**Hand-over after the visit to the event power hire firm**

They hire out power for outdoor events and building sites. They want a portable distribution board: one three-phase supply in, many protected outlets out. We expect to sell 2,000 a year.

**Connections**
- Supply: 230/400 V, 50 Hz, 125 A, five-pole inlet. Fault current at the inlet is up to 6 kA.
- Outlets: six 16 A and two 32 A three-pole, six 32 A and two 63 A five-pole.
- All must mate with their IEC 60309-2 plugs and connectors. The assembly follows IEC 61439.

**Safety and use**
- Each outlet has its own overload, short-circuit and 30 mA leakage protection, and one switch cuts off all outlets.
- Users work the switches without tools. Live parts can be reached only with a tool.
- The crew must see, before switching on, that three phases, neutral and earth are present.
- An electrician must be able to change a failed outlet or protective device with hand tools.

**Handling and surroundings**
- It stands in mud, rain and puddles: IP67 when shut and coupled. Air is -20 to +40 °C, at full load for hours.
- Two people carry it, so 60 kg at most, ready for use. Either may briefly take the whole weight on one hand.
- It must fit a van rack bay 700 mm wide, 480 mm deep and 1,000 mm high.
- In store, a second board stands on top of the first.
- Stiff couplings pull with up to 400 N at the inlet and 275 N at a 63 A outlet. The board should stay put without being held.

**Our side**
We assemble, wire and test in house. Around us are the usual suppliers: machine shops, foundries, sheet-metal and wire-forming firms, plastics and rubber moulders of every sort, extruders, platers, die cutters, and wholesalers for electrical parts and fasteners.

The designer's answer:

## What the site asks of the box

- **Current:** √3 × 400 V × 125 A = 87 kVA passes through a sealed box.
- **Water:** with its top 0.15 m under, the panel's middle lies 0.61 m deep. That is 6 kPa × 0.532 m × 0.766 m = 2.4 kN on the panel.
- **Lifting and stacking:** I take 500 N (51 kg) for the wired board, on one grip or on top of another board.
- **Plugs:** 400 N at the inlet and 275 N at a 63 A outlet, pulling the socket wall outward.
- **Heat:** a plastic case grows about 0.8% from 20 to 75 °C, and the steel inside it far less.

## Sixteen outlets and their breakers in one van bay

| Choice | Option | Verdict |
|---|---|---|
| Faces | Sockets and breakers on one face | The sockets need about 650 mm of height and four breaker windows 4 × 96 = 384 mm: 1,034 mm before any rim. Too tall |
| | **Sockets in front, breakers behind** | 630 × 430 × 900 mm |
| Protection | Separate breaker and leakage switch | 8 modules per five-pole outlet. Four in a row take 4 × 8 × 18 = 576 mm; the opening is 444 mm, or 514 mm in a case 700 mm wide |
| | **One combined device (RCBO) per outlet** | 4 modules, so four fill 288 mm |
| Case | Folded steel, 1.5 mm | 2.45 m² weighs 29 kg, against 14 kg in 6 mm HDPE. The board reaches 66 kg; leaving out the backing plates saves under 6 kg, and bumpers are still to come |
| | One hollow moulding | Recesses open front and rear, grooves run over the sides and top. A two-part mould can't release both |
| | **Hollow body with welded-on rims** | Each piece leaves its mould |

The windows show 8, 8, 16 and 16 modules. Eight single-module RCBOs, a main breaker six modules wide with two blanks, and eight four-module RCBOs fill these 48.

## A case that is its own bumper

The body has 6 mm walls, the hollow rims 5 mm. The front rim stands 131 mm beyond the socket wall. The inlet reaches 106 mm, so 25 mm is left for knocks. The front rim is moulded in halves because it contains a whole groove. Welded on, the rims need no screws through the sealed wall, and a 4 mm hole in each sole vents and drains the rims.

Each grip is a 32 mm HDPE bar, 96 mm long. With 500 N at its middle and no help from end fixity, stress is (500 × 96 / 4) / 3,217 mm³ = 3.7 MPa, low for HDPE.

A rib on top enters a channel under the next board with about 1.5 mm a side. It locates front to back; sideways only friction would hold, so two HDPE blocks are welded into the channel beyond the rib's ends, with the same play. Rib and blocks meet on faces 30° off upright: even without friction, a 500 N board climbs them only at a shove of 500 × tan 60° = 866 N.

An eye for a strap runs through each side of the rear rim, as a tunnel with 5 mm walls. A strap at 45° that holds back 400 N pulls with 566 N. All of it on one eye, taken as a tube 27 mm across with a 17 mm bore, gives (566 × 32 / 4) / 1,629 mm³ = 2.8 MPa, less than in a grip.

## Steel behind plastic that grows

Two folded 2 mm plates behind the socket wall spread the plug forces. Their outer folds lie behind the rim. How far wall and plates bend under 400 N is to be worked out, and the pull tested warm. Screw slots point at the wall's middle and allow 1% growth either way. The breaker chassis hangs on four body ears by sleeves in similar slots, so the panel comes off without wires.

## Outlets, inlet and seals

I design the outlets as one family in four sizes. Three sizes share screw holes on a 60 mm square, and all share hinge pin and spring. At 32,000 outlets a year moulds are reasonable. Six flanges abreast at 84.5 mm take 498 mm of the 544 mm recess.

Earth sleeves start 5 mm nearer the mouth than live ones, so earth meets first. Lid seals are squeezed from 2.5 to 1.7 mm (32%), the panel gasket from 5 to 3.3 mm (34%). Sleeves or bosses carry the screw force past the panel, flange and window gaskets.

## From 125 A to sixteen circuits

Four 12 × 10 mm copper bars feed three combs. At an M6 hole 6 × 10 = 60 mm² remains: 125 / 60 = 2.1 A/mm². The bars stand 15 mm apart.

No breaker in the board protects the inlet's live cores. Four rubber-lined clamps hold them off the metal up to the main breaker. Five lamps are tapped ahead of the main, so they show the supply before switching on. Their fuses stay live with the main off and therefore sit behind the screwed panel.

## Materials and processes at 2,000 boards a year

| Pieces | Material | Process, and what it asks |
|---|---|---|
| Body, rims | HDPE | Rotational moulding: large radii, even walls; openings routed. Tapered pins, drawn sideways, form the rear rim's eyes; their lips are scraped round |
| Panel | HDPE sheet, 8 mm | Thermoformed with a raised field, then routed |
| Grips, channel blocks | HDPE rod and bar | Sawn, welded |
| Backing plates, uprights | Galvanised steel, 2 mm | Laser cut, folded |
| Tie bars | Galvanised steel, 1.5 mm | Stamped: 10,000 a year |
| Housings, carriers, outlet rings, inlet base and ring | PA6 V0 | Injection moulded with draft |
| Outlet lids | PA6 V0 | Injection moulded |
| Window catches | PA6 | Injection moulded with two slides |
| Inlet shroud, bar supports | PA6-GF30 V0 | Injection moulded; stiffer |
| Window frames; lids | PC-ABS V0; clear PC | Injection moulded |
| Sleeves, pins | Brass C360, nickelled | Turned |
| Lid and sleeve springs | Stainless spring steel 301 | Coiled; sheared and curled |
| Seals, gaskets | EPDM foam | Die cut: flat shapes only |
| Busbars; earth bars | Copper; brass | Sawn, drilled; busbars insulated |

Bought: breakers, fuse carrier, combs, rails, end stops, blank modules, braids, lamps, wire, cable clamps and ties, wire terminals, hinge pins, O-ring, fasteners, and a breather and two straps, which are not in the model.

## Building from the socket wall outward

1. Weld grips, channel blocks and rims to the body; set the rivet nuts.
2. Pass in the backing plates. Fit outlets and inlet with their wires already clamped, then the lamps.
3. Fit busbars and earth bars; clamp the earth cores while they are open to reach.
4. Fit uprights and tie bars; dress the looms in the open box.
5. Fit and wire the rails one by one, the main breaker's last.
6. Fit windows to the panel and the panel to the body with 24 M6 screws; test.

## Check against the brief

- **Volume, 2,000 a year:** processes chosen for it; not costed.
- **Inlet, outlets and count:** met. Mating with IEC 60309-2 gauges is to be tested.
- **Own protection and one main switch:** met; 30 mA on all sixteen.
- **Tool-free switching, live parts covered:** met. All four windows have a staple for a padlock. Without one on the main breaker's, anyone could switch the cables live while people work on them; with it, the window is locked shut over the switched-off lever.
- **Supply indication:** met for L2, L3, neutral and earth, with the main off too. In doubt for L1: when it is missing, the other red lamps still pass about 57 V to its lamp and 29 V to the blue and green ones. Lamps that stay dark at 57 V must be found, or their circuit changed.
- **Fault current, 6 kA:** the RCBOs are rated 6 kA and the main 10 kA; the assembly and IEC 61439 are to be tested.
- **Service with hand tools:** met for an RCBO, with panel and comb off and the wires beside the comb moved out of the way. How the main breaker leaves its rail is to be worked out, because its four braids end 18 mm inside it. Changing an outlet is to be tested: its lock nuts must be held from behind among the looms, its cable ties cut, and some have their earth screw behind a rail or breaker that must come off first.
- **IP67:** to be tested, above all the large flat walls and the panel under 2.4 kN. The panel's bending must be worked out first: its field lies 6 mm off the breakers' shoulders, and the heads of the window screws only 2.5 mm. Air that warms by 25 K in the shut body gains up to 101 × 25 / 293 = 8.6 kPa, more than the water's 6 kPa, so the body needs a watertight breather, which isn't in the model yet.
- **-20 to +40 °C at full load:** missed with ordinary breakers, else to be tested. An estimated 150 W through 2 m² at 3 W/m²K gives 25 K, so 65 °C inside; sun on black plastic adds to it. Thermal trips set at 30 °C let go below their rated current there. Main and RCBOs must have trips that heat hardly shifts, such as hydraulic-magnetic ones; whether these come with 30 mA and 6 kA, are allowed at such heat, and fit the combs and the 48 modules is to be worked out.
- **Mass, 60 kg:** met on estimate: 42 kg without wires, and 51 kg taken for the wired board.
- **Lift on one hand:** bar stress 3.7 MPa; the welds are to be tested.
- **Van bay:** met, 630 × 430 × 900 mm in 700 × 480 × 1,000 mm.
- **Stacking:** fits, about 125 N per foot; creep of the rims in warm storage and the hold of the channel's blocks against a sideways shove are to be tested.
- **Staying put under plug pull:** missed when the board stands loose; met by the sums below when it is tied back, and to be pull-tested. The soles reach 199 mm forward and the weight sits slightly forward too, leaving about 94 N m. A 63 A outlet 0.362 m up tips the board at 260 N, below 275 N; a top-row outlet does so at 130 N. The inlet tips it only at 560 N, but on smooth ground any pull over about 190 N slides the board. A wider foot would not stop the sliding. So a strap through each eye of the rear rim ties the board back to a stake, post or ballast that holds 566 N, the pull of a strap at 45°. Two straps go with each board, and its instructions say to tie it back before coupling, at 45° or flatter. The eyes are 0.362 m up, level with the 63 A outlets, whose pull then has no lever to tip the board. With a level strap and no friction, the inlet's 400 N tips it backward with 400 × (0.362 − 0.168) = 78 N m, and a strap at 45° takes off 6 N m; the weight holds 500 × 0.398 − 94 = 105 N m against that. A top-row outlet tips the tied board at 94 / (0.713 − 0.362) = 268 N. The pull test must cover the eyes and the rear rim's weld. The miss when loose stays open: the hire firm must be asked whether tying back will do.

The model that follows lacks the breakers and the breather asked for above; they and the lamps' doubt over L1 hold up its release.

design.py (build123d, millimetres) builds the pieces and their assembly, and ends with product, the parts list, where each made piece names the folder of its shop programs. Its other words: bodies: what moves as one, the first standing still; joins: how the copies of a body hold; joints: a tree, each at 0 in the pose drawn; stops: copies that meet at the end of a range; springs: their two ends; order: each copy with the way it comes from, and how far; show: about six seconds of the product at work; set: formed after fitting; carries: the load of its use; yearly: how many are made in a year; spec: the ratings, loads, sizes and flows of such a product; tools: tool points with their payload; harnesses: wires and cables with their ends, holds and runs, cut to length. Part 1 of 4:

FILE: design.py
"""Portable three-phase distribution board, 400 V 125 A, IP67: outlets toward -y, breakers toward +y."""

from collections import defaultdict
from dataclasses import dataclass
from functools import cache
from math import asin, atan, atan2, ceil, cos, degrees, hypot, radians, sin, tan

from build123d import *


# ---- Body and rims
# A mould of two halves can't release recesses and grooves at once, so rims and grips are welded to the sealed body
WIDTH, DEPTH, HEIGHT, SHELL_H = 630, 430, 900, 870
FOOT_H, FOOT_L, FOOT_W, FOOT_R, FOOT_X, FOOT_Y, FOOT_TAPER = 6, 100, 54, 18, 215, 181, 30  # low soles, close under the rims' edges
FOOT_EDGE, FOOT_ROOT, VENT_D = 6, 3, 4  # a hole in each sole vents and drains the hollow rim
MID, TOP = FOOT_H + SHELL_H / 2, FOOT_H + SHELL_H
STACK_RIB, STACK_RIB_R, CHANNEL_DEEP = (380, 108), 30, 20  # the rib stands in the channel under a stacked board
CHANNEL_BLOCK, BLOCK_X = (50, 60, 18), 176.5  # blocks in the channel leave the rib's ends 1.5 of play
EYE_D, EYE_L, EYE_Y, EYE_Z = (18, 16), 50, 185, 362  # strap eyes in the rear rim, level with the 63 A outlets
WALL, RIM_WALL = 6, 5
CORNER_R, EDGE_R, RIM, RIM_R, MOUTH_R, FLOOR_R = 40, 12, 28, 10, 12, 8
SEAM_R = 2  # the rounded edges at which rims meet the body are the grooves of their welds
FILL_R = 1.5  # the melt fills the corners inside these edges
MOUTH = (WIDTH - 2 * RIM, SHELL_H - 2 * RIM)
FRONT_Y, FRONT_FLOOR = -84, (544, 742)
REAR_Y, REAR_FLOOR = 119, (548, 780)
GROOVE_Y, GROOVE_W, GROOVE_FLOOR, GROOVE_DEEP, GROOVE_END, GROOVE_R = 130, 68, 48, 9, 104, 10
POCKET_W, POCKET_H, POCKET_DEEP, POCKET_R, POCKET_TAPER, POCKET_LOW, POCKET_PITCH = 104, 126, 10, 18, 30, 156, 170
POCKET_EDGE, POCKET_ROOT = 7.5, 5
HAND_W, HAND_DEEP, HAND_R, HAND_BLEND, GRIP_D, GRIP_IN = 96, 100, 60, 12, 32, 35
HATCH, HATCH_R = (444, 672), 6  # opening behind the panel
EAR_W, EAR_L, EAR_Z = 70, 28, 323  # ears in its corners carry the chassis
EAR_SLOT, EAR_SLEEVE, EAR_WASHER = (14, 8.2), (5.3, 8, WALL), (5.3, 15, 2)  # the slots point at the middle, so the chassis stays centred as the body grows with heat
RIVET_NUT_AF, RIVET_NUT_R, RIVET_NUT_L, RIVET_NUT_BORE, RIVET_NUT_FLOOR = 9, 1.3, 22, 7.5, 2  # M6, hexagonal and closed at its end
RIVET_NUT_HEAD, RIVET_NUT_BULB = (13, 1.5), (13, 1.5)  # as set
SPACER_BORE, SPACER_D, SPACER_HOLE = 6.4, 9, 9.5  # sleeves that take the panel screws' preload
PANEL_WASHER = (6.4, 12, 1.6)  # ISO 7089

# ---- Panel
PANEL, PANEL_R, PANEL_EDGE = (532, 766), 12, 3
PANEL_SHEET, PANEL_T = 8, 7.7  # before and after forming
FIELD, FIELD_UP, FIELD_R, FIELD_EDGE, FIELD_TAPER = (478, 710), 8, 18, 5, 10
SCREW_X, SCREW_Z, SCREW_PITCH, CORNER_SCREW = 249, 366, 104, (246, 361)
GASKET_T, GASKET_SEAT = 3, 2  # closed-cell EPDM sponge, squeezed by a third
SEAL_T, SEAL_SEAT = 2.5, 1.7  # the same sponge in the outlets' lids
PANEL_GASKET, PANEL_GASKET_W, PANEL_GASKET_R, PANEL_GASKET_T = (516, 750), 18, 22, 5  # it covers the screws' inserts
PANEL_GROOVE_W, PANEL_GROOVE_DEEP, OPENING_R = 20, 3.3, 6

# ---- Connectors
DRAFT = 0.5
SLOPE = tan(radians(DRAFT))
PLAY = 0.2  # a side, between mouldings
FLANGE_T, FLANGE_R, FLANGE_RIM, FLANGE_SWELL = 5, 6, 1.2, 1.2  # the rim round the gasket
GASKET_STOP, GASKET_PLAY = {4: 6.3, 5: 9, 6: 10}, 0.1  # bosses that carry each size of screw's force through a gasket
HEAD_SEAL, HEAD_SEAL_T = {4: 8, 5: 9, 6: 10}, 1  # nylon rings to DIN 7603 under the flange screws' heads
BARREL_WALL, BARREL_LIP = 2.2, 1.2  # the lip is bevelled to a narrow land for the seal
CARRIER_WALL, CARRIER_FACE, CARRIER_SUNK, CARRIER_KEY = 2, 3.3, 0.5, (2, 1.2)
PARTITION, POST_WALL, PILOT_D, PILOT_L, CARRIER_SCREW_HEAD = 1.2, 1.4, 2.3, 12, 5.5
PILOT_WELL = (7, 32)  # room for the 6 mm pilot pin of a 63 A plug (IEC 60309-2)
GUIDE_WALL, GUIDE_L, ENTRY_PLAY, ENTRY_LEAD = 1, 2.5, 0.3, 0.8
TUBE_WALL, TUBE_OVER, TUBE_PLAY = 1.8, 2, 0.1  # tubes round the terminals
KEY_W, KEYWAY_W, SHROUD_PLAY, INSERT_PLAY = 6, 7, 0.4, 0.8  # IEC 60309-2
COLLAR_T, CONTACT_CHAMFER, SLEEVE_WALL, SLIT_W, SLIT_PINS = 2, 0.5, 1.25, 0.8, 4  # slits are four pin diameters long
REAMER_STOCK, REAMER_ROOM, TAP_PAST = 0.2, 1, 1  # drilled holes run on past reamer and tap
LIVE_SUNK, EARTH_SUNK = 8.5, 3.5  # the earth sleeve meets its pin first
BAND_W, BAND_ARC, BAND_LEG, BAND_BACK, BAND_GROOVE = 5, 320, 0.7, 4, (5.3, 0.15)  # spring round a sleeve's fingers
BAND_T = {5: 0.5, 6: 0.5, 7: 0.6, 8: 0.6, 10: 0.6}  # its strip for each size of pin
LUG_W, LUG_T, LUG_UNDER, LUG_GAP = 10, 3, 7, 0.6  # a bayonet ring's lugs, and how far behind the mouth they bear when locked
RAMP_OUT, RAMP_TOP, RAMP_RUN, RAMP_SLOPE, RAMP_STOP = 3, 4, (9, 7), 1 / 8, 2  # an outlet's right-hand ramps (IEC 60309-2) run so far before and past that point
RING_GAP, RING_WALL, RING_SKIRT, RING_EDGE, RING_RIBS, RING_RIB_R = 4.2, 2.5, 12, 2, 12, 1.5
RING_STOP = (2, 1.5)  # width, and gap to the barrel
LID_T, LID_OVER, LID_CROWN, LID_OPEN = 2.5, 0.3, 10, 100
BEAD, BEAD_H, LID_SEAL_W, ARM_GAP, ARM_T, ARM_WEB = 0.6, 1.2, 7, 0.8, 2.3, 3
HINGE_OUT, HINGE_BACK, HINGE_W, HINGE_EAR, HINGE_EAR_R, KNUCKLE_W, KNUCKLE_R = 8.5, 22, 37, 3, 4, 17, 3.5  # set back behind a plug's ring
HEEL, HEEL_RIB = 6.5, 2
PIN_D, PIN_PLAY, PIN_GRIP = 3, 0.2, 0.08
SPRING_WIRE, SPRING_R, SPRING_PITCH, SPRING_COILS, SPRING_LEG = 0.7, 2.7, 0.72, 8, 18
HOOK_AT, HOOK_R, HOOK_L = 228, 1.4, 4.5  # where the hooked leg leaves the coil, its bend and its end
FERRULE = {1: (1.7, 12, 3.5, 6), 1.5: (2, 12, 5, 6), 2.5: (2.5, 12, 4.7, 6), 6: (3.9, 12, 6.9, 8), 16: (6.2, 18, 9.6, 10), 35: (8.7, 18, 13.5, 14)}  # DIN 46228-4: tube, collar


@dataclass(frozen=True)
class Contact:
    """Sizes that go with a rated current."""
    amps: int
    pin: float
    length: float
    terminal: float
    collar: float
    bore: float
    tail: float
    screw: int
    screw_l: int
    screws_at: tuple
    section: float

    @property
    def bore_l(self):
        return self.screws_at[-1] + self.screw / 2 + 5

    def pin_d(self, earth):
        return self.pin + 2 * earth


@dataclass(frozen=True)
class Connector:
    """One size of outlet or inlet; shroud, pin circle and key to IEC 60309-2."""
    contact: Contact
    poles: int
    shroud: float
    shroud_in: float
    circle: float
    flange: tuple
    holes: tuple
    screw: int
    barrel: float
    mouth: float
    boss: float
    cutout: float
    post: float = 7
    post_at: float = 0
    turn: float = 26
    pilot_well: bool = False

    @property
    def name(self):
        return f"{self.contact.amps}A {self.poles}P"

    @property
    def angles(self):
        """Earth at six o'clock, then the phases and neutral, clockwise."""
        return [-90 - k * 360 / self.poles for k in range(self.poles)]

    @property
    def pins(self):
        return [polar(self.circle / 2, a) for a in self.angles]

    @property
    def posts(self):
        """Screws that close the connector: one between each two contacts, or one in the middle."""
        return [polar(self.post_at, a + 180) for a in self.angles] if self.post_at else [(0, 0)]

    @property
    def fixings(self):
        return [(i * self.holes[0] / 2, j * self.holes[1] / 2) for i in (-1, 1) for j in (-1, 1)]

    @property
    def hinge(self):
        return self.barrel + HINGE_OUT, self.mouth - HINGE_BACK

    @property
    def face(self):
        return self.mouth - CARRIER_SUNK

    @property
    def screw_seat(self):
        """The carrier's screws lie flush in its face, or in the floor of the pilot pin's well."""
        return self.face - PILOT_WELL[1] * self.pilot_well

    @property
    def groove(self):
        """Inner and outer radius of the groove for the plug's shroud, at its floor."""
        return self.shroud_in / 2 - INSERT_PLAY, self.shroud / 2 + SHROUD_PLAY

    @property
    def plate(self):
        """Underside and top of the shut lid's plate."""
        return self.mouth + SEAL_SEAT, self.mouth + SEAL_SEAT + LID_T


A16 = Contact(16, pin=5, length=37, terminal=8.5, collar=10, bore=3.5, tail=20, screw=4, screw_l=5, screws_at=(6,), section=2.5)
A32 = Contact(32, pin=6, length=45, terminal=10.5, collar=12, bore=4.5, tail=22, screw=4, screw_l=5, screws_at=(6,), section=6)
A63 = Contact(63, pin=8, length=67, terminal=14, collar=16, bore=7, tail=32, screw=6, screw_l=6, screws_at=(6, 14), section=16)
A125 = Contact(125, pin=10, length=71, terminal=18, collar=20, bore=9.5, tail=25, screw=8, screw_l=8, screws_at=(6.5, 16), section=35)
CEE16 = Connector(A16, 3, 43.5, 37.9, 17.5, flange=(75, 75), holes=(60, 60), screw=4, barrel=28.5, mouth=48, boss=43, cutout=44, post=6, post_at=12.5, turn=40)
CEE32 = Connector(A32, 3, 57.3, 49.7, 25, flange=(75, 75), holes=(60, 60), screw=4, barrel=37.5, mouth=55, boss=53, cutout=52)
CEE32_5 = Connector(A32, 5, 63.4, 55.6, 30.3, flange=(75, 75), holes=(60, 60), screw=4, barrel=41.5, mouth=55, boss=61, cutout=56)
CEE63 = Connector(A63, 5, 69.5, 61.5, 36.5, flange=(104, 107), holes=(77, 85), screw=5, barrel=44.5, mouth=75.5, boss=66, cutout=68, post=8, pilot_well=True)
INLET = Connector(A125, 5, 81.5, 72.5, 42.5, flange=(134, 134), holes=(104, 104), screw=6, barrel=50, mouth=35, boss=0, cutout=80, post=6.5, post_at=32)

TOP_ROW, TOP_PITCH = 713, 84.5
ROWS = (554, 362, 170)
LEFT_X, RIGHT_X = (-85, -202), (62, 209)
OUTLETS = [
    *[(CEE16, (k - 2.5) * TOP_PITCH, TOP_ROW) for k in range(6)],
    *[(CEE32, x, ROWS[0]) for x in RIGHT_X],
    *[(CEE32_5, x, ROWS[0]) for x in LEFT_X],
    *[(CEE63, x, ROWS[1]) for x in RIGHT_X],
    *[(CEE32_5, x, z) for z in ROWS[1:] for x in LEFT_X],
]
INLET_X, INLET_Z, INLET_TURN, INLET_LUGS = 193, 168, 90, 50
CONNECTORS = [*OUTLETS, (INLET, INLET_X, INLET_Z)]
INLET_FLANGE_T, INLET_FLANGE_R, INLET_WALL, INLET_SEAT, INLET_POCKET = 14, 12, 3, 7, 14
INLET_FLOOR, INLET_STEP, INLET_NECK, INLET_RIB, INLET_RIBS, INLET_CORD, INLET_GLAND = 20, 25.5, 29, (3, 2), 12, 2.5, 3.2
INLET_PARTITION = (28, 6)  # reach and height: 10 of air from collar to collar
SHROUD_FLANGE_D, SHROUD_SPIGOT_D, INLET_KEY_H, INLET_KEY_L, PIN_NOSE = 110, 90, 6, 14, 3
INLET_SEAL_D, INLET_RING_D, INLET_RING_TOP, INLET_LUG_W = 100, 120, 45.5, 30
INLET_LUG_R, INLET_LUG_LEAD = INLET.barrel + 1, (4, 1)  # the lugs pass a 125 A connector's nose and lead in under its ramps
INLET_SEAL_T = 5  # sponge, 2 proud of the shroud's floor; a locked connector squeezes it by a third
LAMP_X, LAMP_Z, LAMP_PITCH, LAMP_D, LAMP_BEZEL, LAMP_LENS, LAMP_L = 180, 274, 32, 16, 19, 12, 26
LAMP_HOLE, LAMP_SEAT = 16.5, 0.8
LAMP_Y = FRONT_Y - LAMP_SEAT + LAMP_L
LAMPS = [LAMP_X + (k - 2) * LAMP_PITCH for k in range(5)]

# ---- Windows
MODULE, NOSE_H, SLOT_H = 18, 45, 46  # DIN 43880
FRAME_H, FRAME_T, FRAME_R, FRAME_WALL, WELL_H, COVER_TOP = 96, 14, 9, 2.5, 54, 7.5
PANE_T, PANE_IN, PANE_TOP, DOME_H, DOME_IN, DOME_EDGE, DOME_CROWN = 3, 4, 37, 64, 13, 25, 32
PANE_R, TAB_OUT, TAB_FLANK, DOME_R, DOME_BLEND, BLANK_SCORE = 6, 8, 55, 8, 4, (2, 1.2)
PANE_HINGE, PANE_KNUCKLE, PANE_EAR, PANE_PIN_L, PANE_HEEL, PANE_OPEN = (42, 18), 18, 6, 30, 6, 110
CATCH_Y, CATCH_D, CATCH_H, CATCH_FLUTES, CATCH_FLUTE_D = -40, 13, 9, 12, 1.6
CATCH_CORE = 7  # the knob is hollow from the front
CATCH_STEM, CATCH_BORE, CATCH_BAR, CATCH_TURN = 5, 2, (10, 3, 3.5), 90
CATCH_BEAD, CATCH_LAND, CATCH_LEAD = 0.3, 1.2, 1.5  # the bead that snaps through the lid: its height, land and lead-in
CATCH_PLAY, KEEPER_PLAY = (0.25, 0.25), (1.8, 3.2)  # of stem and wings in the lid, and in the frame, which they leave on an arc
KEEPER_RAMP, KEEPER_ARC, KEEPER_LAND, KEEPER_STOP = 1.5, 65, 5, (3, 6)  # the cam's rise and angle, the angle of its flat, and the stop
STAPLE, STAPLE_Y, STAPLE_R = (20, 3, 12), -43, 5
STAPLE_EYE, STAPLE_EYE_UP, STAPLE_PLAY = 5.5, 6.5, 0.8  # for a padlock
DECK_T, WINDOW_SEAL_W, WINDOW_GROOVE, WINDOW_SEAL_R = 3.2, 3, (4, 1.85), 7  # extra-soft sponge, ASTM D1056 2A0
WINDOW_SEAL_LAND = (2, 1)  # how far a lid's sealing face reaches inside its seal, at the ends and the sides
WINDOW_SCREW_Y, WINDOW_BOSS, WINDOW_PILOT = 39, 9.5, 3.2


@dataclass(frozen=True)
class Window:
    name: str
    length: float
    ways: float
    open_ways: int
    hinges: tuple
    catches: tuple
    tabs: tuple
    tab_w: float
    screws: tuple

    @property
    def locks(self):
        return [(x, CATCH_Y) for x in self.catches]

    @property
    def fixings(self):
        return [(x, j * WINDOW_SCREW_Y) for x in self.screws for j in (-1, 1)]

    @property
    def well(self):
        return self.ways * MODULE, WELL_H

    @property
    def seal(self):
        """The seal runs round the hollow of the dome, wholly under the lid's flat face."""
        hollow = self.length - 2 * (DOME_IN + PANE_T), DOME_H - 2 * PANE_T
        return [size + 2 * (land + WINDOW_SEAL_W) for size, land in zip(hollow, WINDOW_SEAL_LAND)]


SHORT = Window("Short", 312, 15, 8, hinges=(-117, 0, 117), catches=(-111, 0, 111), tabs=(-77, 77), tab_w=50, screws=(-144, -48, 48, 144))
LONG = Window("Long", 455, 23, 16, hinges=(-180, 0, 180), catches=(-156, 156), tabs=(0,), tab_w=64, screws=(-215, -72, 72, 215))
WINDOWS = [(SHORT, 698, 0), (SHORT, 515, 0), (LONG, 360, 0), (LONG, 206, 180)]
RAILS = [z for _, z, _ in WINDOWS]

# ---- Backing plates, chassis, and the breakers that fill the 48 open ways
SHEET, BEND_R, FOLD, PLATE_CLEAR, STUD_D = 2, 2, 15, 3, 5
PLATE_Y, PLATE_X, PLATE_Z = FRONT_Y + WALL, (1, 278), (100, 756)  # the outer folds lie behind the rim, which takes the pull of a plug
WALL_GROWTH = 0.01  # the plates' slots point at the wall's middle, and let it grow and shrink by this share with heat
WASHER = {4: (4.3, 9, 0.8), 5: (5.3, 10, 1), 6: PANEL_WASHER}  # ISO 7089
LOCK_NUT = {4: (7, 5), 5: (8, 6.2), 6: (10, 7)}  # ISO 10511 and ISO 7040: flats, height
CLINCH = {5: (6.4, 8.7, 2)}  # shank, body, height
CLEAR = {2.9: 3.2, 4: 4.5, 5: 5.5, 6: 6.6}
PITCH, TAP_DRILL = {3: 0.5, 4: 0.7, 5: 0.8, 6: 1, 8: 1.25}, {4: 3.3, 5: 4.2, 6: 5, 8: 6.8}
RAIL_W, RAIL_TROUGH, RAIL_H, RAIL_T, RAIL_SLOT, RAIL_PITCH = 35, 27, 7.5, 1, (15, 5.3), 25  # IEC 60715
RAIL_L, RAIL_R, RAIL_Y = 400, 0.8, 77
UPRIGHT_X, UPRIGHT_W, UPRIGHT_T, UPRIGHT_WEB, UPRIGHT_L = 187.5, 34, 2, 608, 668
UPRIGHT_Y = RAIL_Y - RAIL_H
UPRIGHT_RISE = REAR_Y - WALL - UPRIGHT_Y
CASE_H, SHOULDER, NOSE, FOOT_RECESS, CASE_BACK, MODULE_GAP = 90, 44, 68, 35.3, 5, 0.1  # DIN 43880
TERMINAL_UP, TERMINAL_DEEP, TERMINAL_SCREW_Y, TERMINAL_SCREW_L, TERMINAL_WELL = 20, 19, 37, 16, 11
COMB_PIN, CAGE_FLOOR = (4, 12, 1.5), 16
LEVER_AXIS, LEVER_R, LEVER_L, LEVER_THROW, TOGGLE_W, TOGGLE_T, TOGGLE_BAR = 64, 6, 17, 60, 9, 3, (4, 4.5)
POLE_SEAM, FLAG, FLAG_Y = 0.6, (7, 4, 0.6), -15.5
MAIN_POLE, MAIN_X, BLANKS = 27, -18, (45, 63)  # two blank modules close the ways beside the main breaker
FUSE_X, FUSE_COVER, FUSE_GRIP = 108, (14, 52), (8, 5, 4)  # the lamps' fuses stay live with the main off, so they lie behind the panel
RAIL_CLIP = (8, 2.5, 3)  # the tab by which a screwdriver draws a unit's lower hook back
END_STOP_W, COMB_W, TEST_BUTTON, TEST_BUTTON_Y = 9.5, 20, (10, 6), 16
FEED_BLOCK, FEED_OVER, FEED_SCREW, FEED_PLAY = (20, 15, 6), 10.5, 9, 0.4  # a comb's feed terminals
BLADE, TAP_BLADE, BLADE_GRIP, TAP_UP, LAMP_BLADES = (2.8, 0.8, 7), (6.3, 0.8, 8), 0.04, 36, 8  # flat terminals to DIN 46244
PUSH_ONS = {"Receptacle": (BLADE, (5.5, 3.4, 14)), "Tap receptacle": (TAP_BLADE, (9, 4.5, 21))}  # the blade that each takes, and its size
UNITS = {"Main breaker": (4, MAIN_POLE), "Fuse carrier": (4, MODULE), "RCBO 16A 2P": (2, MODULE / 2), "RCBO 32A 2P": (2, MODULE / 2),
         "RCBO 32A 4P": (4, MODULE), "RCBO 63A 4P": (4, MODULE)}  # poles and their pitch
COMBS = {"Single-phase comb": (16, MODULE / 2, -1, 10.5), "Three-phase comb": (16, MODULE, 1, 7.5)}  # pins, pitch, above (1) or below, and how far off it is fed
ROW_COMB = {0: "Single-phase comb", 2: "Three-phase comb", 3: "Three-phase comb"}

# ---- Wires, and what holds them
LIVES = ("L1", "L2", "L3", "N")
WIRE_KIND = "silicone 750 V"  # fine-stranded single cores for 180 C: the box is sealed, and works in air of up to 75 C
WIRE_D = {1: 2.5, 1.5: 3, 2.5: 4, 6: 5.5, 16: 7.6, 35: 10.1}  # mm2 and diameter
FEED_SECTION = A125.section  # every core that only the main breaker protects
BOND_SECTION = 16  # the earth that goes with it (IEC 61439-1), also for the chassis, on which such cores are clamped
TAP_SECTION, LAMP_SECTION = 1.5, 1  # ahead of the lamps' fuses, each in a sleeve of its own and so short-circuit-proof; and behind them
TIE_BARS = (728, 485, 326, 234, 176)  # heights of the bars that carry the looms, beside the rails
TIE_BAR_W, TIE_BAR_T, TIE_BAR_R, TIE_BAR_WEB, TIE_BAR_FOLD, TIE_BAR_DROP = 20, 1.5, 3, 320, 10, 20  # they are cranked in behind the breakers
TIE_SLOT, TIE_SLOTS = (8, CLEAR[5]), 16  # each takes an M5 screw or two ties of 4.8; a module apart, so that a bridge lies behind each breaker
CLAMP_BORE, CLAMP_D, CLAMP_W, CLAMP_FOOT, CLAMP_REACH = 24, 30, 15, 1.6, 30  # rubber-lined, to DIN 3016, round the inlet's four cores
CLAMP_OUT, CLAMPS = 8, (300, 400)  # the screws of two, on the right upright: outside its middle, and heights
CLAMP_SLOTS = (6.5 * MODULE, 3.5 * MODULE)  # those of two more, in the second tie bar
TIE_BAR_Y = UPRIGHT_Y - TIE_BAR_DROP

# ---- Bars
BAR_W, BAR_T, BAR_Z, BAR_SINK = 12, 10, (171, 671), 9
BARS = [MAIN_X + (1.5 - k) * MAIN_POLE for k in range(4)]  # L1, L2, L3, N
BAR_TAPS = (576, 506, 338, 186)  # one for each rail
LINK_W, LINK_T, LINK_R, LINK_DROP, LINK_SLEEVE = 12, 4, 8, 14, 1.5  # flat braids from the main breaker turn close under it, clear of the comb below
LUG_WASHER, BOND_WASHER = (6.4, 14, 1.5), (5.3, 11, 1.2)  # conical, to DIN 6796, as pressed flat
SUPPORTS, SUPPORT_L, SUPPORT_T, SUPPORT_H, SUPPORT_FOOT, SUPPORT_STUD = (246, 451, 656), 154, 20, 45, 3.5, 68
SUPPORT_WALL, SUPPORT_RIB, SUPPORT_ARCH, SUPPORT_BOSS, BAR_INSERT = 2.5, 2, (14, 17), (9, 10), (5, 8)
BAR_Y = PLATE_Y + SHEET + SUPPORT_H
EARTH_X, EARTH_BAR, EARTH_LOW, EARTH_PITCH, EARTH_WAYS, EARTH_HOLE, EARTH_END = (-145, 137), (10, 15), 116, 32, 18, 7, 8
PILLARS, PILLAR_L, EARTH_UP, EARTH_SCREW_L = (164, 612), 50, 5, 10
EARTH_Y = PLATE_Y + SHEET + PILLAR_L + EARTH_UP
CABLE_LUG = {35: (15, 2.5, 11.5, 8.2, 32, 6.4), 16: (12, 2.5, 8.5, 5.5, 28, 5.3)}  # palm, thick, barrel, bore, length, hole
LUG_LIFT, LUG_MOUTH = 0.5, 1  # the barrel clears the face under the palm, and is not crimped at its mouth


def polar(r, angle):
    return r * cos(radians(angle)), r * sin(radians(angle))


def outline(plane, *points):
    """A closed outline of straight lines on a plane."""
    with BuildSketch(plane) as sketch:
        with BuildLine():
            Polyline(*points, close=True)
        make_face()
    return sketch.sketch


def band(plane, size, radius, width):
    """A rounded rectangular band of that outer size."""
    with BuildSketch(plane) as sketch:
        RectangleRounded(*size, radius)
        RectangleRounded(size[0] - 2 * width, size[1] - 2 * width, radius - width, mode=Mode.SUBTRACT)
    return sketch.sketch


def level(z):
    return Plane.XY.offset(z)


def edges_at(part, axis, value):
    """The edges that lie wholly in one plane across the axis."""
    return [e for e in part.edges() if all(abs((e @ t).dot(axis.direction) - value) < 1e-3 for t in (0, 0.3, 1))]


UP, DOWN = (Align.CENTER, Align.CENTER, Align.MIN), (Align.CENTER, Align.CENTER, Align.MAX)
PANEL_SCREWS = [
    *[(i * CORNER_SCREW[0], j * CORNER_SCREW[1]) for i in (-1, 1) for j in (-1, 1)],
    *[((k - 1.5) * SCREW_PITCH, j * SCREW_Z) for k in range(4) for j in (-1, 1)],
    *[(i * SCREW_X, (k - 2.5) * SCREW_PITCH) for i in (-1, 1) for k in range(6)],
]
EARS = [(i * UPRIGHT_X, j * EAR_Z) for i in (-1, 1) for j in (-1, 1)]
GRIPS = [(i * (WIDTH / 2 - GRIP_IN), TOP - GRIP_IN) for i in (-1, 1)]


# ================================================================ Body, rims and panel
def sharp_edges(part, convex):
    """The outside or the inside edges at which two faces meet at an angle."""
    sides, found = defaultdict(list), []
    for face in part.faces():
        for edge in face.edges():
            sides[edge].append((face.normal_at(edge @ 0.5), edge % 0.5))
    for edge, faces in sides.items():
        (first, along), (second, _) = faces[0], faces[-1]
        if first.get_angle(second) > 15 and (first.cross(second).dot(along) > 0) == convex:
            found.append(edge)
    return found


def set_back(inset, slope):
    """How far the edge of a sloping wall moves across when all faces move in by inset."""
    return inset * (hypot(1, slope) - slope)


def blend(part, inset, inside=FLOOR_R, outside=RIM_R):
    """Rounds all sharp edges of the part that is being built."""
    fillet(sharp_edges(part.part, convex=False), inside + inset)
    fillet(sharp_edges(part.part, convex=True), outside - inset)


def across(y):
    """The upright plane at that depth; it looks toward -y."""
    return Plane.XZ.offset(-y)


def inward(side, x):
    """The upright plane that far out on that side; it looks toward the middle."""
    return Plane((side * x, 0, 0), x_dir=(0, -side, 0), z_dir=(-side, 0, 0))


def groove_form(inset):
    """One groove: up a side, over the top and down the other side, with rounded ends."""
    x, top, deep, start = WIDTH / 2, TOP, GROOVE_DEEP + inset, GROOVE_END + GROOVE_FLOOR / 2
    flare = (GROOVE_W - GROOVE_FLOOR) / 2 / GROOVE_DEEP
    floor = GROOVE_FLOOR / 2 + set_back(inset, flare)
    lip = floor + (deep + 1) * flare
    with BuildPart() as form:
        for side in (-1, 1):
            with BuildSketch(inward(side, x + 1)):
                with Locations((0, start)):
                    RectangleRounded(2 * lip, 2 * lip, GROOVE_R + lip - GROOVE_FLOOR / 2)
            extrude(amount=deep + 1, taper=degrees(atan(flare)))
        split(bisect_by=level(start), keep=Keep.BOTTOM)
        with BuildLine(Plane.XZ) as path:
            FilletPolyline((x, start), (x, top), (-x, top), (-x, start), radius=CORNER_R)
        sweep(outline(level(start), (x + 1, -lip), (x + 1, lip), (x - deep, floor), (x - deep, -floor)), path.line)
    return form.part


@cache
def shell_form(inset):
    """The grooved outside that body and rims share."""
    groove = groove_form(inset)
    with BuildPart() as form:
        with BuildSketch(Plane.XZ):
            with Locations((0, MID)):
                RectangleRounded(WIDTH - 2 * inset, SHELL_H - 2 * inset, CORNER_R - inset)
        extrude(amount=DEPTH / 2 - inset, both=True)
        fillet(form.edges().filter_by(Plane.XZ), EDGE_R - inset)
        with Locations((0, -GROOVE_Y, 0), (0, GROOVE_Y, 0)):
            add(groove, mode=Mode.SUBTRACT)
        blend(form, inset)
    return form.part


def hand_pocket_form(inset):
    """The pocket in the right top corner."""
    reach = HAND_DEEP + inset
    with BuildPart() as form:
        with BuildSketch(Plane.XZ):
            with Locations((WIDTH / 2, TOP)):
                RectangleRounded(2 * reach, 2 * reach, HAND_R + inset)
        extrude(amount=HAND_W / 2 + inset, both=True)
        fillet(form.edges().filter_by(Plane.XZ), HAND_BLEND + inset)
    return form.part


def body_form(inset=0):
    """The solid that the body's mould encloses; with inset = WALL, the room inside the skin."""
    shell, hand, slope = shell_form(inset), hand_pocket_form(inset), tan(radians(POCKET_TAPER))
    wider = 2 * set_back(inset, slope)
    with BuildPart() as form:
        add(shell)
        for side in (-1, 1):
            with BuildSketch(inward(side, WIDTH / 2 - inset)):
                with Locations(*[(0, POCKET_LOW + k * POCKET_PITCH) for k in range(4)]):
                    RectangleRounded(POCKET_W + wider, POCKET_H + wider, POCKET_R + wider / 2)
            extrude(amount=POCKET_DEEP, taper=POCKET_TAPER, mode=Mode.SUBTRACT)
        with PolarLocations(0, 2):
            add(hand, mode=Mode.SUBTRACT)
        # A channel stiffens the underside, and takes the rib on top of the board below
        with BuildSketch(Plane.YZ):
            with Locations((0, FOOT_H + inset)):
                Trapezoid(POCKET_W + wider, CHANNEL_DEEP, 90 - POCKET_TAPER, align=(Align.CENTER, Align.MIN))
        extrude(amount=WIDTH / 2, both=True, mode=Mode.SUBTRACT)
        with BuildSketch(level(TOP - inset)):
            RectangleRounded(*[v - wider for v in STACK_RIB], STACK_RIB_R - wider / 2)
        extrude(amount=HEIGHT - TOP, taper=POCKET_TAPER)
        blend(form, inset, POCKET_ROOT, POCKET_EDGE)
        split(bisect_by=across(FRONT_Y + inset), keep=Keep.BOTTOM)
        split(bisect_by=across(REAR_Y - inset), keep=Keep.TOP)
        fillet(sharp_edges(form.part, convex=True), FILL_R if inset else SEAM_R)
    return form.part


def rim_form(seat_y, floor, inset=0, side=0):
    """The solid that a rim's mould encloses, or with side a half with stock on its ends; with inset = RIM_WALL, the room inside the skin."""
    shell, way = shell_form(inset), 1 if seat_y > 0 else -1
    ends = (way * (DEPTH / 2 - inset), seat_y + way * inset)
    slopes = [(a - b) / (DEPTH - 2 * abs(seat_y)) for a, b in zip(MOUTH, floor)]
    foot = 2 * set_back(inset, tan(radians(FOOT_TAPER)))
    with BuildPart() as form:
        add(shell)
        with BuildSketch(level(FOOT_H + FOOT_ROOT + inset)):
            with Locations((-FOOT_X, way * FOOT_Y), (FOOT_X, way * FOOT_Y)):
                RectangleRounded(FOOT_L - foot, FOOT_W - foot, FOOT_R - foot / 2)
        extrude(amount=-FOOT_H - FOOT_ROOT, taper=FOOT_TAPER)
        blend(form, inset, FOOT_ROOT, FOOT_EDGE)
        split(bisect_by=across(ends[1]), keep=Keep.BOTTOM if way > 0 else Keep.TOP)
        # The recess
        for y, size, lean in zip(ends, (MOUTH, floor), (1, -1)):
            with BuildSketch(across(y)):
                with Locations((0, MID)):
                    RectangleRounded(*[v + 2 * set_back(inset, lean * slope) for v, slope in zip(size, slopes)], MOUTH_R + inset)
        loft(ruled=True, mode=Mode.SUBTRACT)
        fillet(form.faces().filter_by(Plane.XZ).sort_by(Axis.Y)[-1 if way > 0 else 0].inner_wires()[0].edges(), RIM_R - inset)
        if side:
            split(bisect_by=inward(side, inset - SEAM_R), keep=Keep.BOTTOM)
        fillet(sharp_edges(form.part, convex=True), FILL_R if inset else SEAM_R)
        if way > 0:
            # Tapered pins through the rear rim's mould leave an eye for a strap in each side
            with Locations(*[Pos(end * (WIDTH / 2 + 1), EYE_Y, EYE_Z) * Rot(0, -90 * end, 0) for end in (-1, 1)]):
                Cone(EYE_D[0] / 2 + inset, EYE_D[1] / 2 + inset, EYE_L, align=UP, mode=Mode.SUBTRACT)
    return form.part


@cache
def rim(seat_y, floor, side=0):
    skin, room = (rim_form(seat_y, floor, inset, side) for inset in (0, RIM_WALL))
    with BuildPart() as part:
        add(skin)
        add(room, mode=Mode.SUBTRACT)
        if side:
            # The ends are faced down past their rounded edges, for the butt weld between the halves
            split(bisect_by=inward(side, 0), keep=Keep.BOTTOM)
        with GridLocations(2 * FOOT_X, 2 * FOOT_Y, 2, 2):
            Cylinder(VENT_D / 2, RIM_WALL + 1, align=UP, mode=Mode.SUBTRACT)
    return part.part


def make_right_front_rim():
    """The front rim takes in a whole groove, and is parted in the middle to leave its moulds sideways."""
    return rim(FRONT_Y, FRONT_FLOOR, side=1)


def make_left_front_rim():
    right = make_right_front_rim()
    with BuildPart() as part:
        mirror(right, about=Plane.YZ)
    return part.part


def make_rear_rim():
    return rim(REAR_Y, REAR_FLOOR)


def make_grip():
    """The bar across a hand pocket."""
    return rod(GRIP_D, HAND_W)


def make_channel_block():
    """It keeps a stacked board from sliding sideways: its top lies on z = 0, and its bevel faces the end of the rib below."""
    long, wide, high = CHANNEL_BLOCK
    with BuildPart() as part:
        extrude(outline(Plane.XZ, (0, 0), (long, 0), (long, -high), (high * tan(radians(POCKET_TAPER)), -high)), wide / 2, both=True)
    return part.part


def hatch_outline():
    """The opening behind the panel, with an ear for the chassis in each corner."""
    with BuildSketch() as hatch:
        Rectangle(*HATCH)
        with GridLocations(*HATCH, 2, 2):
            Rectangle(2 * EAR_W, 2 * EAR_L, mode=Mode.SUBTRACT)
        fillet(hatch.vertices(), HATCH_R)
    return hatch.sketch


def ear_slots():
    with BuildSketch() as slots:
        for x, y in EARS:
            with Locations((x, y)):
                SlotOverall(*EAR_SLOT, rotation=degrees(atan2(y, x)))
    return slots.sketch


def nut_hexagon():
    """The section of a rivet nut's shank, and of its hole in the ledge."""
    with BuildSketch() as section:
        RegularPolygon(RIVET_NUT_AF / 2, 6, major_radius=False)
        fillet(section.vertices(), RIVET_NUT_R)
    return section.sketch


def make_body():
    skin, room, ledge = body_form(), body_form(WALL), Plane((0, REAR_Y, MID), x_dir=(-1, 0, 0), z_dir=(0, 1, 0))
    with BuildPart() as nut_seat:
        extrude(nut_hexagon(), -WALL)
        Cylinder(RIVET_NUT_HEAD[0] / 2, RIVET_NUT_HEAD[1], align=DOWN)
    with BuildPart() as body:
        add(skin)
        add(room, mode=Mode.SUBTRACT)
        for opening in (hatch_outline(), ear_slots()):
            extrude(ledge * opening, -WALL, mode=Mode.SUBTRACT)
        with Locations(ledge):
            with Locations(*PANEL_SCREWS):
                add(nut_seat.part, mode=Mode.SUBTRACT)
        with BuildSketch(across(FRONT_Y)):
            for c, x, z in CONNECTORS:
                with Locations((x, z)):
                    Circle(c.cutout / 2)
                    with Locations(*c.fixings):
                        Circle(CLEAR[c.screw] / 2)
            with Locations(*[(x, LAMP_Z) for x in LAMPS]):
                Circle(LAMP_HOLE / 2)
        extrude(amount=-WALL, mode=Mode.SUBTRACT)
    return body.part


def field_form(skin):
    """The raised field of the forming tool; with skin = PANEL_T, the outside of the sheet that lies on it."""
    inset = PANEL_SHEET * (1 - skin / PANEL_T) / cos(radians(FIELD_TAPER))
    with BuildPart() as form:
        with BuildSketch():
            RectangleRounded(FIELD[0] - 2 * inset, FIELD[1] - 2 * inset, FIELD_R - inset)
        extrude(amount=FIELD_UP + skin, taper=FIELD_TAPER)
        fillet(edges_at(form, Axis.Z, FIELD_UP + skin), FIELD_EDGE + skin)
    return form.part


def make_panel():
    room = PANEL_GROOVE_W - PANEL_GASKET_W
    with BuildPart() as panel:
        with BuildSketch():
            RectangleRounded(*PANEL, PANEL_R)
        extrude(amount=PANEL_T)
        fillet(edges_at(panel, Axis.Z, PANEL_T), PANEL_EDGE)
        add(field_form(PANEL_T))
        add(field_form(0), mode=Mode.SUBTRACT)
        extrude(band(Plane.XY, [v + room for v in PANEL_GASKET], PANEL_GASKET_R + room / 2, PANEL_GROOVE_W), PANEL_GROOVE_DEEP, mode=Mode.SUBTRACT)
        with BuildSketch():
            with Locations(*PANEL_SCREWS):
                Circle(SPACER_HOLE / 2)
            for w, z, _ in WINDOWS:
                with Locations((0, z - MID)):
                    RectangleRounded(*w.well, OPENING_R)
                    with Locations(*w.fixings):
                        Circle(CLEAR[4] / 2)
        extrude(amount=PANEL_T + FIELD_UP, mode=Mode.SUBTRACT)
    return panel.part


def make_panel_gasket():
    with BuildPart() as gasket:
        extrude(band(Plane.XY, PANEL_GASKET, PANEL_GASKET_R, PANEL_GASKET_W), PANEL_GASKET_T)
        with Locations(*PANEL_SCREWS):
            Hole(SPACER_D / 2)
    return gasket.part


# ================================================================ Outlets: z runs out from the wall, the hinge is at +y
def flute_r(c):
    """Radius of the flutes that let a flange screw's head pass the barrel."""
    return c.screw + 0.4


def is_fluted(c):
    return hypot(*c.holes) / 2 - flute_r(c) < c.barrel


def barrel_form(c, wall):
    """The barrel's outside, or with wall its inside; the flutes stand in from either."""
    high = c.mouth - FLANGE_T
    lean = high * SLOPE * (-1 if wall else 1)
    with BuildPart() as form:
        with Locations((0, 0, FLANGE_T)):
            Cone(c.barrel - wall + lean, c.barrel - wall, high, align=UP)
            if is_fluted(c):
                with Locations(*c.fixings):
                    Cone(flute_r(c) + wall + (abs(lean) - lean), flute_r(c) + wall + abs(lean), high, align=UP, mode=Mode.SUBTRACT)
    return form.part


def flange_outline(c, inset, z=0):
    """The square flange; it swells round a barrel that is wider than it."""
    with BuildSketch(level(z)) as sketch:
        RectangleRounded(c.flange[0] - 2 * inset, c.flange[1] - 2 * inset, (INLET_FLANGE_R if c is INLET else FLANGE_R) - inset)
        if c.barrel + FLANGE_SWELL > c.flange[0] / 2:
            Circle(c.barrel + FLANGE_SWELL - inset)
    return sketch.sketch


def flange_form(c, inset, high):
    with BuildPart() as form:
        extrude(flange_outline(c, inset), high)
        draft(form.faces().filter_by(Plane.XY, reverse=True), Plane.XY, 1)
    return form.part


def peg(d, tip, root):
    """A round boss or cored hole along z: d across at the height tip, and wider by the draft toward the height root."""
    with BuildPart() as part:
        revolve(outline(Plane.XZ, (0, root), (d / 2 + abs(tip - root) * SLOPE, root), (d / 2, tip), (0, tip)), Axis.Z)
    return part.part


def web(profile, thick, *places):
    """Webs of that side profile at the places along x; the draft thins them toward +y."""
    box = profile.bounding_box()
    with BuildPart() as part:
        extrude(profile, HINGE_W, both=True)
        with BuildSketch():
            with Locations(*[(x, box.min.Y) for x in places]):
                Trapezoid(thick, box.size.Y + 1, 90 - DRAFT, align=(Align.CENTER, Align.MIN))
        extrude(amount=box.max.Z + 1, mode=Mode.INTERSECT)
    return part.part


def hinge_ears(c):
    """Two ears for the lid's pin, and between them the rib that stops the lid's heel."""
    hy, hz = c.hinge
    reach = hy + 1 - (c.barrel**2 - (HINGE_W / 2) ** 2) ** 0.5
    with BuildSketch(Plane.YZ) as cheek:
        with BuildLine():
            eye = CenterArc(c.hinge, HINGE_EAR_R, -45, 134)
            low = PolarLine(eye @ 0, reach * 2**0.5 + HINGE_EAR_R, 225)
            high = PolarLine(eye @ 1, reach, 179)
            Line(low @ 1, high @ 1)
        make_face()
        with Locations(c.hinge):
            Circle((PIN_D - PIN_GRIP) / 2, mode=Mode.SUBTRACT)
    heel, root = Vector(c.hinge) + polar(HEEL, -LID_OPEN), c.barrel - 1
    rib = outline(Plane.YZ, (root, heel.Y - 14), (heel.X, heel.Y - 1.5), (heel.X, heel.Y + 1), (root, heel.Y + 1.5))
    with BuildPart() as part:
        add(web(cheek.sketch, HINGE_EAR, (HINGE_EAR - HINGE_W) / 2, (HINGE_W - HINGE_EAR) / 2))
        add(web(rib, HEEL_RIB, 0))
    return part.part


def terminal_tubes(c, root):
    """A tube round each terminal, from the underside of the floor."""
    t = c.contact
    with BuildPart() as part:
        with Locations(*c.pins):
            add(peg(t.terminal + 2 * (TUBE_PLAY + TUBE_WALL), -t.tail - TUBE_OVER, root))
    return part.part


def terminal_rooms(c, floor):
    """The tubes' bores, and the slots in which the clamping screws keep the contacts from turning."""
    t = c.contact
    end = -t.tail - TUBE_OVER
    with BuildPart() as part:
        with Locations(*c.pins):
            add(peg(t.terminal + 2 * TUBE_PLAY, floor, end))
        with BuildSketch(level(end)):
            with PolarLocations(c.circle / 2 + t.terminal / 2, c.poles, -90):
                Rectangle(4 * TUBE_WALL, t.screw + 1)
        extrude(amount=TUBE_OVER + t.screws_at[-1] + (t.screw + 1) / 2, taper=DRAFT)
    return part.part


def ramp_face(c, along):
    """A point of the face on which ramp and lug bear, that far from the locked lug's middle toward the ramp's entry."""
    return along, c.mouth - LUG_UNDER + along * RAMP_SLOPE


def bayonet_ramp(c):
    """A ramp at +x that draws in the ring of a plug or of the lid, and the stop at its deep end."""
    entry, end = ramp_face(c, RAMP_RUN[0]), ramp_face(c, -RAMP_RUN[1])
    top, back, foot = c.mouth - RAMP_TOP, end[0] - RAMP_STOP, end[1] - LUG_T
    with BuildPart() as part:
        extrude(outline(Plane.YZ.offset(c.barrel / 2), (entry[0], top), entry, end, (end[0], foot), (back, foot), (back, top)), c.barrel, dir=(1, 0, 0))
        Cylinder(c.barrel + RAMP_OUT, top, align=UP, mode=Mode.INTERSECT)
    return part.part


def pilot_tube(c, play=0):
    """The outside of the pilot pin's well, under the carrier's face."""
    return peg(PILOT_WELL[0] + 2 * (CARRIER_WALL + play), c.screw_seat - CARRIER_FACE, c.face - CARRIER_FACE)


def housing(c):
    deck, post_top = c.face - CARRIER_FACE, c.screw_seat - CARRIER_FACE
    reach = c.post_at or c.groove[0] - CARRIER_WALL - PLAY
    with BuildPart() as part:
        add(flange_form(c, 0, FLANGE_T))
        add(flange_form(c, FLANGE_RIM, GASKET_SEAT), mode=Mode.SUBTRACT)
        add(barrel_form(c, 0))
        chamfer(edges_at(part, Axis.Z, c.mouth), BARREL_LIP)
        add(hinge_ears(c))
        with PolarLocations(0, 2, -c.turn):
            add(bayonet_ramp(c))
        add(barrel_form(c, BARREL_WALL), mode=Mode.SUBTRACT)
        # A key that sets the carrier's keyway at six o'clock
        with BuildSketch(level(FLANGE_T)):
            lean = 2 * (c.face - FLANGE_T) * SLOPE
            with Locations((0, c.barrel - BARREL_WALL)):
                Rectangle(CARRIER_KEY[0] + lean, 2 * CARRIER_KEY[1] + lean)
        extrude(amount=c.face - FLANGE_T, taper=DRAFT)
        # Partitions between the contacts, and hollow posts for the carrier's screws
        with BuildSketch(level(FLANGE_T)):
            with PolarLocations(reach / 2, c.poles, 90):
                Rectangle(reach, PARTITION + 2 * (deck - FLANGE_T) * SLOPE)
        extrude(amount=deck - FLANGE_T, taper=DRAFT)
        if c.pilot_well:
            add(pilot_tube(c, PLAY), mode=Mode.SUBTRACT)
        with Locations(*c.posts):
            add(peg(c.post, post_top, FLANGE_T))
            add(peg(c.post - 2 * POST_WALL, post_top - PILOT_L, 0), mode=Mode.SUBTRACT)
            add(peg(PILOT_D - PILOT_L * SLOPE, post_top - PILOT_L, post_top), mode=Mode.SUBTRACT)
        add(terminal_tubes(c, GASKET_SEAT))
        add(terminal_rooms(c, FLANGE_T), mode=Mode.SUBTRACT)
        with Locations(*c.fixings):
            add(peg(GASKET_STOP[c.screw], 0, GASKET_SEAT))
            Cylinder(CLEAR[c.screw] / 2, FLANGE_T, align=UP, mode=Mode.SUBTRACT)
    return part.part


def sleeve_top(c, earth):
    return c.mouth - (EARTH_SUNK if earth else LIVE_SUNK)


def sleeve_depth(c, earth):
    """The pin of a plug that is pushed home ends a millimetre short of this."""
    return c.contact.length - (c.mouth - sleeve_top(c, earth)) + 1


def keyway(c):
    """The room for the plug's key, through the carrier's collar."""
    deep = c.face - FLANGE_T - CARRIER_WALL
    with BuildPart() as part:
        with BuildSketch(level(c.face)):
            with Locations((0, -sum(c.groove) / 2)):
                Rectangle(KEYWAY_W + 2 * deep * SLOPE, c.barrel - c.groove[0], align=(Align.CENTER, Align.MAX))
        extrude(amount=-deep, taper=DRAFT)
    return part.part


def carrier(c):
    """Guide collar and contact insert of an IEC 60309-2 outlet."""
    (insert, bore), top, w = c.groove, c.face, CARRIER_WALL
    floor, deck, brim = FLANGE_T + w, top - CARRIER_FACE, c.barrel - BARREL_WALL - PLAY
    lean = (top - floor) * SLOPE
    with BuildPart() as part:
        revolve(outline(Plane.XZ, (0, deck), (insert - w - lean, deck), (insert - w, FLANGE_T), (bore + w, FLANGE_T), (bore + w + lean, top - w),
                        (brim, top - w), (brim, top), (bore + lean, top), (bore, floor), (insert, floor), (insert - lean, top - 1),
                        (insert - lean - 1, top), (0, top)), Axis.Z)
        # Each pin's entry ends in a guide that centres its sleeve and keeps it in
        for k, (x, y) in enumerate(c.pins):
            pin, seat = c.contact.pin_d(k == 0), sleeve_top(c, k == 0) + PLAY
            guide = pin + 2 * (SLEEVE_WALL + PLAY)
            with Locations((x, y)):
                add(peg(guide + 2 * GUIDE_WALL, seat - GUIDE_L, deck))
            with Locations((x, y, seat)):
                Cylinder(guide / 2, GUIDE_L, align=DOWN, mode=Mode.SUBTRACT)
            with Locations((x, y, top)):
                CounterSinkHole(pin / 2 + ENTRY_PLAY, pin / 2 + ENTRY_PLAY + ENTRY_LEAD, top - seat, 90)
        if c.pilot_well:
            add(pilot_tube(c))
            add(peg(PILOT_WELL[0], c.screw_seat, top), mode=Mode.SUBTRACT)
            with Locations((0, 0, top)):
                Cone(PILOT_WELL[0] / 2, PILOT_WELL[0] / 2 + ENTRY_LEAD, ENTRY_LEAD, align=DOWN, mode=Mode.SUBTRACT)
        with Locations(*[(x, y, c.screw_seat) for x, y in c.posts]):
            CounterSinkHole(CLEAR[2.9] / 2, CARRIER_SCREW_HEAD / 2, CARRIER_FACE, 90)
        add(keyway(c), mode=Mode.SUBTRACT)
        # Notches in the brim for the housing's key and flutes
        with BuildSketch(level(top)):
            with Locations((0, c.barrel - BARREL_WALL)):
                Rectangle(CARRIER_KEY[0] + PLAY, 2 * (CARRIER_KEY[1] + PLAY))
            if is_fluted(c):
                with Locations(*c.fixings):
                    Circle(flute_r(c) + BARREL_WALL + lean + 2 * PLAY)
        extrude(amount=-w, mode=Mode.SUBTRACT)
    return part.part


def terminal_holes(t):
    """The conductor's bore and the tapped holes of a contact; z = 0 is its rear end."""
    with BuildPart() as holes:
        Cylinder(t.bore / 2, t.bore_l, align=UP)
        Cone(t.bore / 2 + CONTACT_CHAMFER, t.bore / 2, CONTACT_CHAMFER, align=UP)
        for d, past in ((t.screw, TAP_PAST), (TAP_DRILL[t.screw], TAP_PAST + 1.5 * PITCH[t.screw])):
            with Locations(*[(-past, 0, z) for z in t.screws_at]):
                Cylinder(d / 2, t.terminal, rotation=(0, 90, 0), align=UP)
    return holes.part

def contact_blank(t, floor, d, tip):
    """Terminal, collar and shank of a contact that stands on the floor and ends at tip; z = 0 is its rear end."""
    seat, r = t.tail + floor, t.terminal / 2
    with BuildPart() as part:
        revolve(outline(Plane.XZ, (0, 0), (r, 0), (r, seat), (t.collar / 2, seat), (t.collar / 2, seat + COLLAR_T), (d / 2, seat + COLLAR_T),
                        (d / 2, t.tail + tip), (0, t.tail + tip)), Axis.Z)
        chamfer(edges_at(part, Axis.Z, 0), CONTACT_CHAMFER)
        add(terminal_holes(t), mode=Mode.SUBTRACT)
    return part.part


def band_seat(pin):
    """Radius of the groove in which a sleeve's spring lies."""
    return pin / 2 + SLEEVE_WALL - BAND_GROOVE[1]


def sleeve(c, earth):
    """A contact sleeve, slit crosswise into four fingers."""
    t, pin = c.contact, c.contact.pin_d(earth)
    top, deep = t.tail + sleeve_top(c, earth), sleeve_depth(c, earth)
    with BuildPart() as part:
        add(contact_blank(t, FLANGE_T, pin + 2 * SLEEVE_WALL, sleeve_top(c, earth)))
        with Locations((0, 0, top - BAND_BACK - BAND_GROOVE[0])):
            add(washer(2 * band_seat(pin), t.collar, BAND_GROOVE[0]), mode=Mode.SUBTRACT)
        with Locations((0, 0, top)):
            CounterSinkHole(pin / 2, pin / 2 + CONTACT_CHAMFER, deep, 90)
            Hole((pin - REAMER_STOCK) / 2, deep + REAMER_ROOM)
            with PolarLocations(0, 2, angular_range=180):
                Box(SLIT_W, t.collar, SLIT_PINS * t.pin, align=DOWN, mode=Mode.SUBTRACT)
    return part.part


def sleeve_spring(pin):
    """An open band, curled tighter than it sits, which closes a sleeve's fingers on the pin."""
    with BuildPart() as part:
        with BuildSketch(Plane.XZ):
            with Locations((band_seat(pin), 0)):
                Rectangle(BAND_T[pin], BAND_W, align=Align.MIN)
        revolve(axis=Axis.Z, revolution_arc=BAND_ARC)
        for end in part.faces().sort_by(SortBy.AREA)[:2]:
            extrude(end, BAND_LEG)
    return part.part


def lid_arm(c):
    """The arm that runs from the lid's plate, down inside the ring, and out to the knuckle."""
    (hy, hz), (under, top), inner = c.hinge, c.plate, c.barrel + ARM_GAP
    lean, low = (top - hz) * SLOPE, hz - ARM_WEB
    with BuildPart() as arm:
        revolve(outline(Plane.XZ, (c.barrel, under), (inner, under), (inner + lean, low + 1.5), (inner + lean + 1.5, low), (hy + 1, low), (hy + 1, hz),
                        (inner + ARM_T + lean, hz), (inner + ARM_T, top), (c.barrel, top)), Axis.Z)
        Box(KNUCKLE_W, 2 * hy, top, align=(Align.CENTER, Align.MIN, Align.MIN), mode=Mode.INTERSECT)
    return arm.part


def lid(c):
    (hy, hz), (under, top), boss, edge = c.hinge, c.plate, c.boss / 2, c.barrel + LID_OVER
    bead, crown, hollow = top + RING_WALL + PLAY, c.mouth + LID_CROWN, boss - LID_T
    with BuildPart() as part:
        # Plate and crowned boss, with a bead that the ring snaps over
        with BuildSketch(Plane.XZ):
            with BuildLine():
                rim = Polyline((hollow - PLAY, bead + BEAD_H - LID_T), (hollow, under), (edge, under), (edge, top), (boss - BEAD, top), (boss - BEAD, bead),
                               (boss, bead), (boss, bead + BEAD_H / 2), (boss - 1, bead + BEAD_H))
                TangentArc((0, crown), rim @ 1, tangent=(1, 0))
                TangentArc((0, crown - LID_T), rim @ 0, tangent=(1, 0))
                Line((0, crown), (0, crown - LID_T))
            make_face()
        revolve(axis=Axis.Z)
        add(lid_arm(c))
        # Knuckle and heel; the spring lies to the right of them, a sleeve fills the room to the left
        with BuildSketch(Plane.YZ):
            with Locations(c.hinge):
                Circle(KNUCKLE_R)
                Polygon((0, 0), (HEEL, 0), (HEEL - 0.5, 2), (0, 3), align=None)
        extrude(amount=KNUCKLE_W / 2, both=True)
        with Locations(Plane((0, hy, hz), z_dir=(-1, 0, 0))):
            add(peg(2 * KNUCKLE_R - 0.5, HINGE_W / 2 - HINGE_EAR - PLAY / 2, KNUCKLE_W / 2))
            for end in (-HINGE_W / 2, HINGE_W / 2):
                add(peg(PIN_D + PIN_PLAY, 0, end), mode=Mode.SUBTRACT)
    return part.part


def lug_section(c, plane, to):
    """From the sloping face of a ring's lug, down or up to that height."""
    return outline(plane, (-LUG_W / 2, to), ramp_face(c, -LUG_W / 2), ramp_face(c, LUG_W / 2), (LUG_W / 2, to))


def ring_window(c):
    """The opening over a lug, along +x, through which a side core forms its face."""
    with BuildPart() as part:
        extrude(lug_section(c, Plane.YZ.offset(c.barrel - 1), c.plate[1]), 3 * RING_GAP, dir=(1, 0, 0))
    return part.part
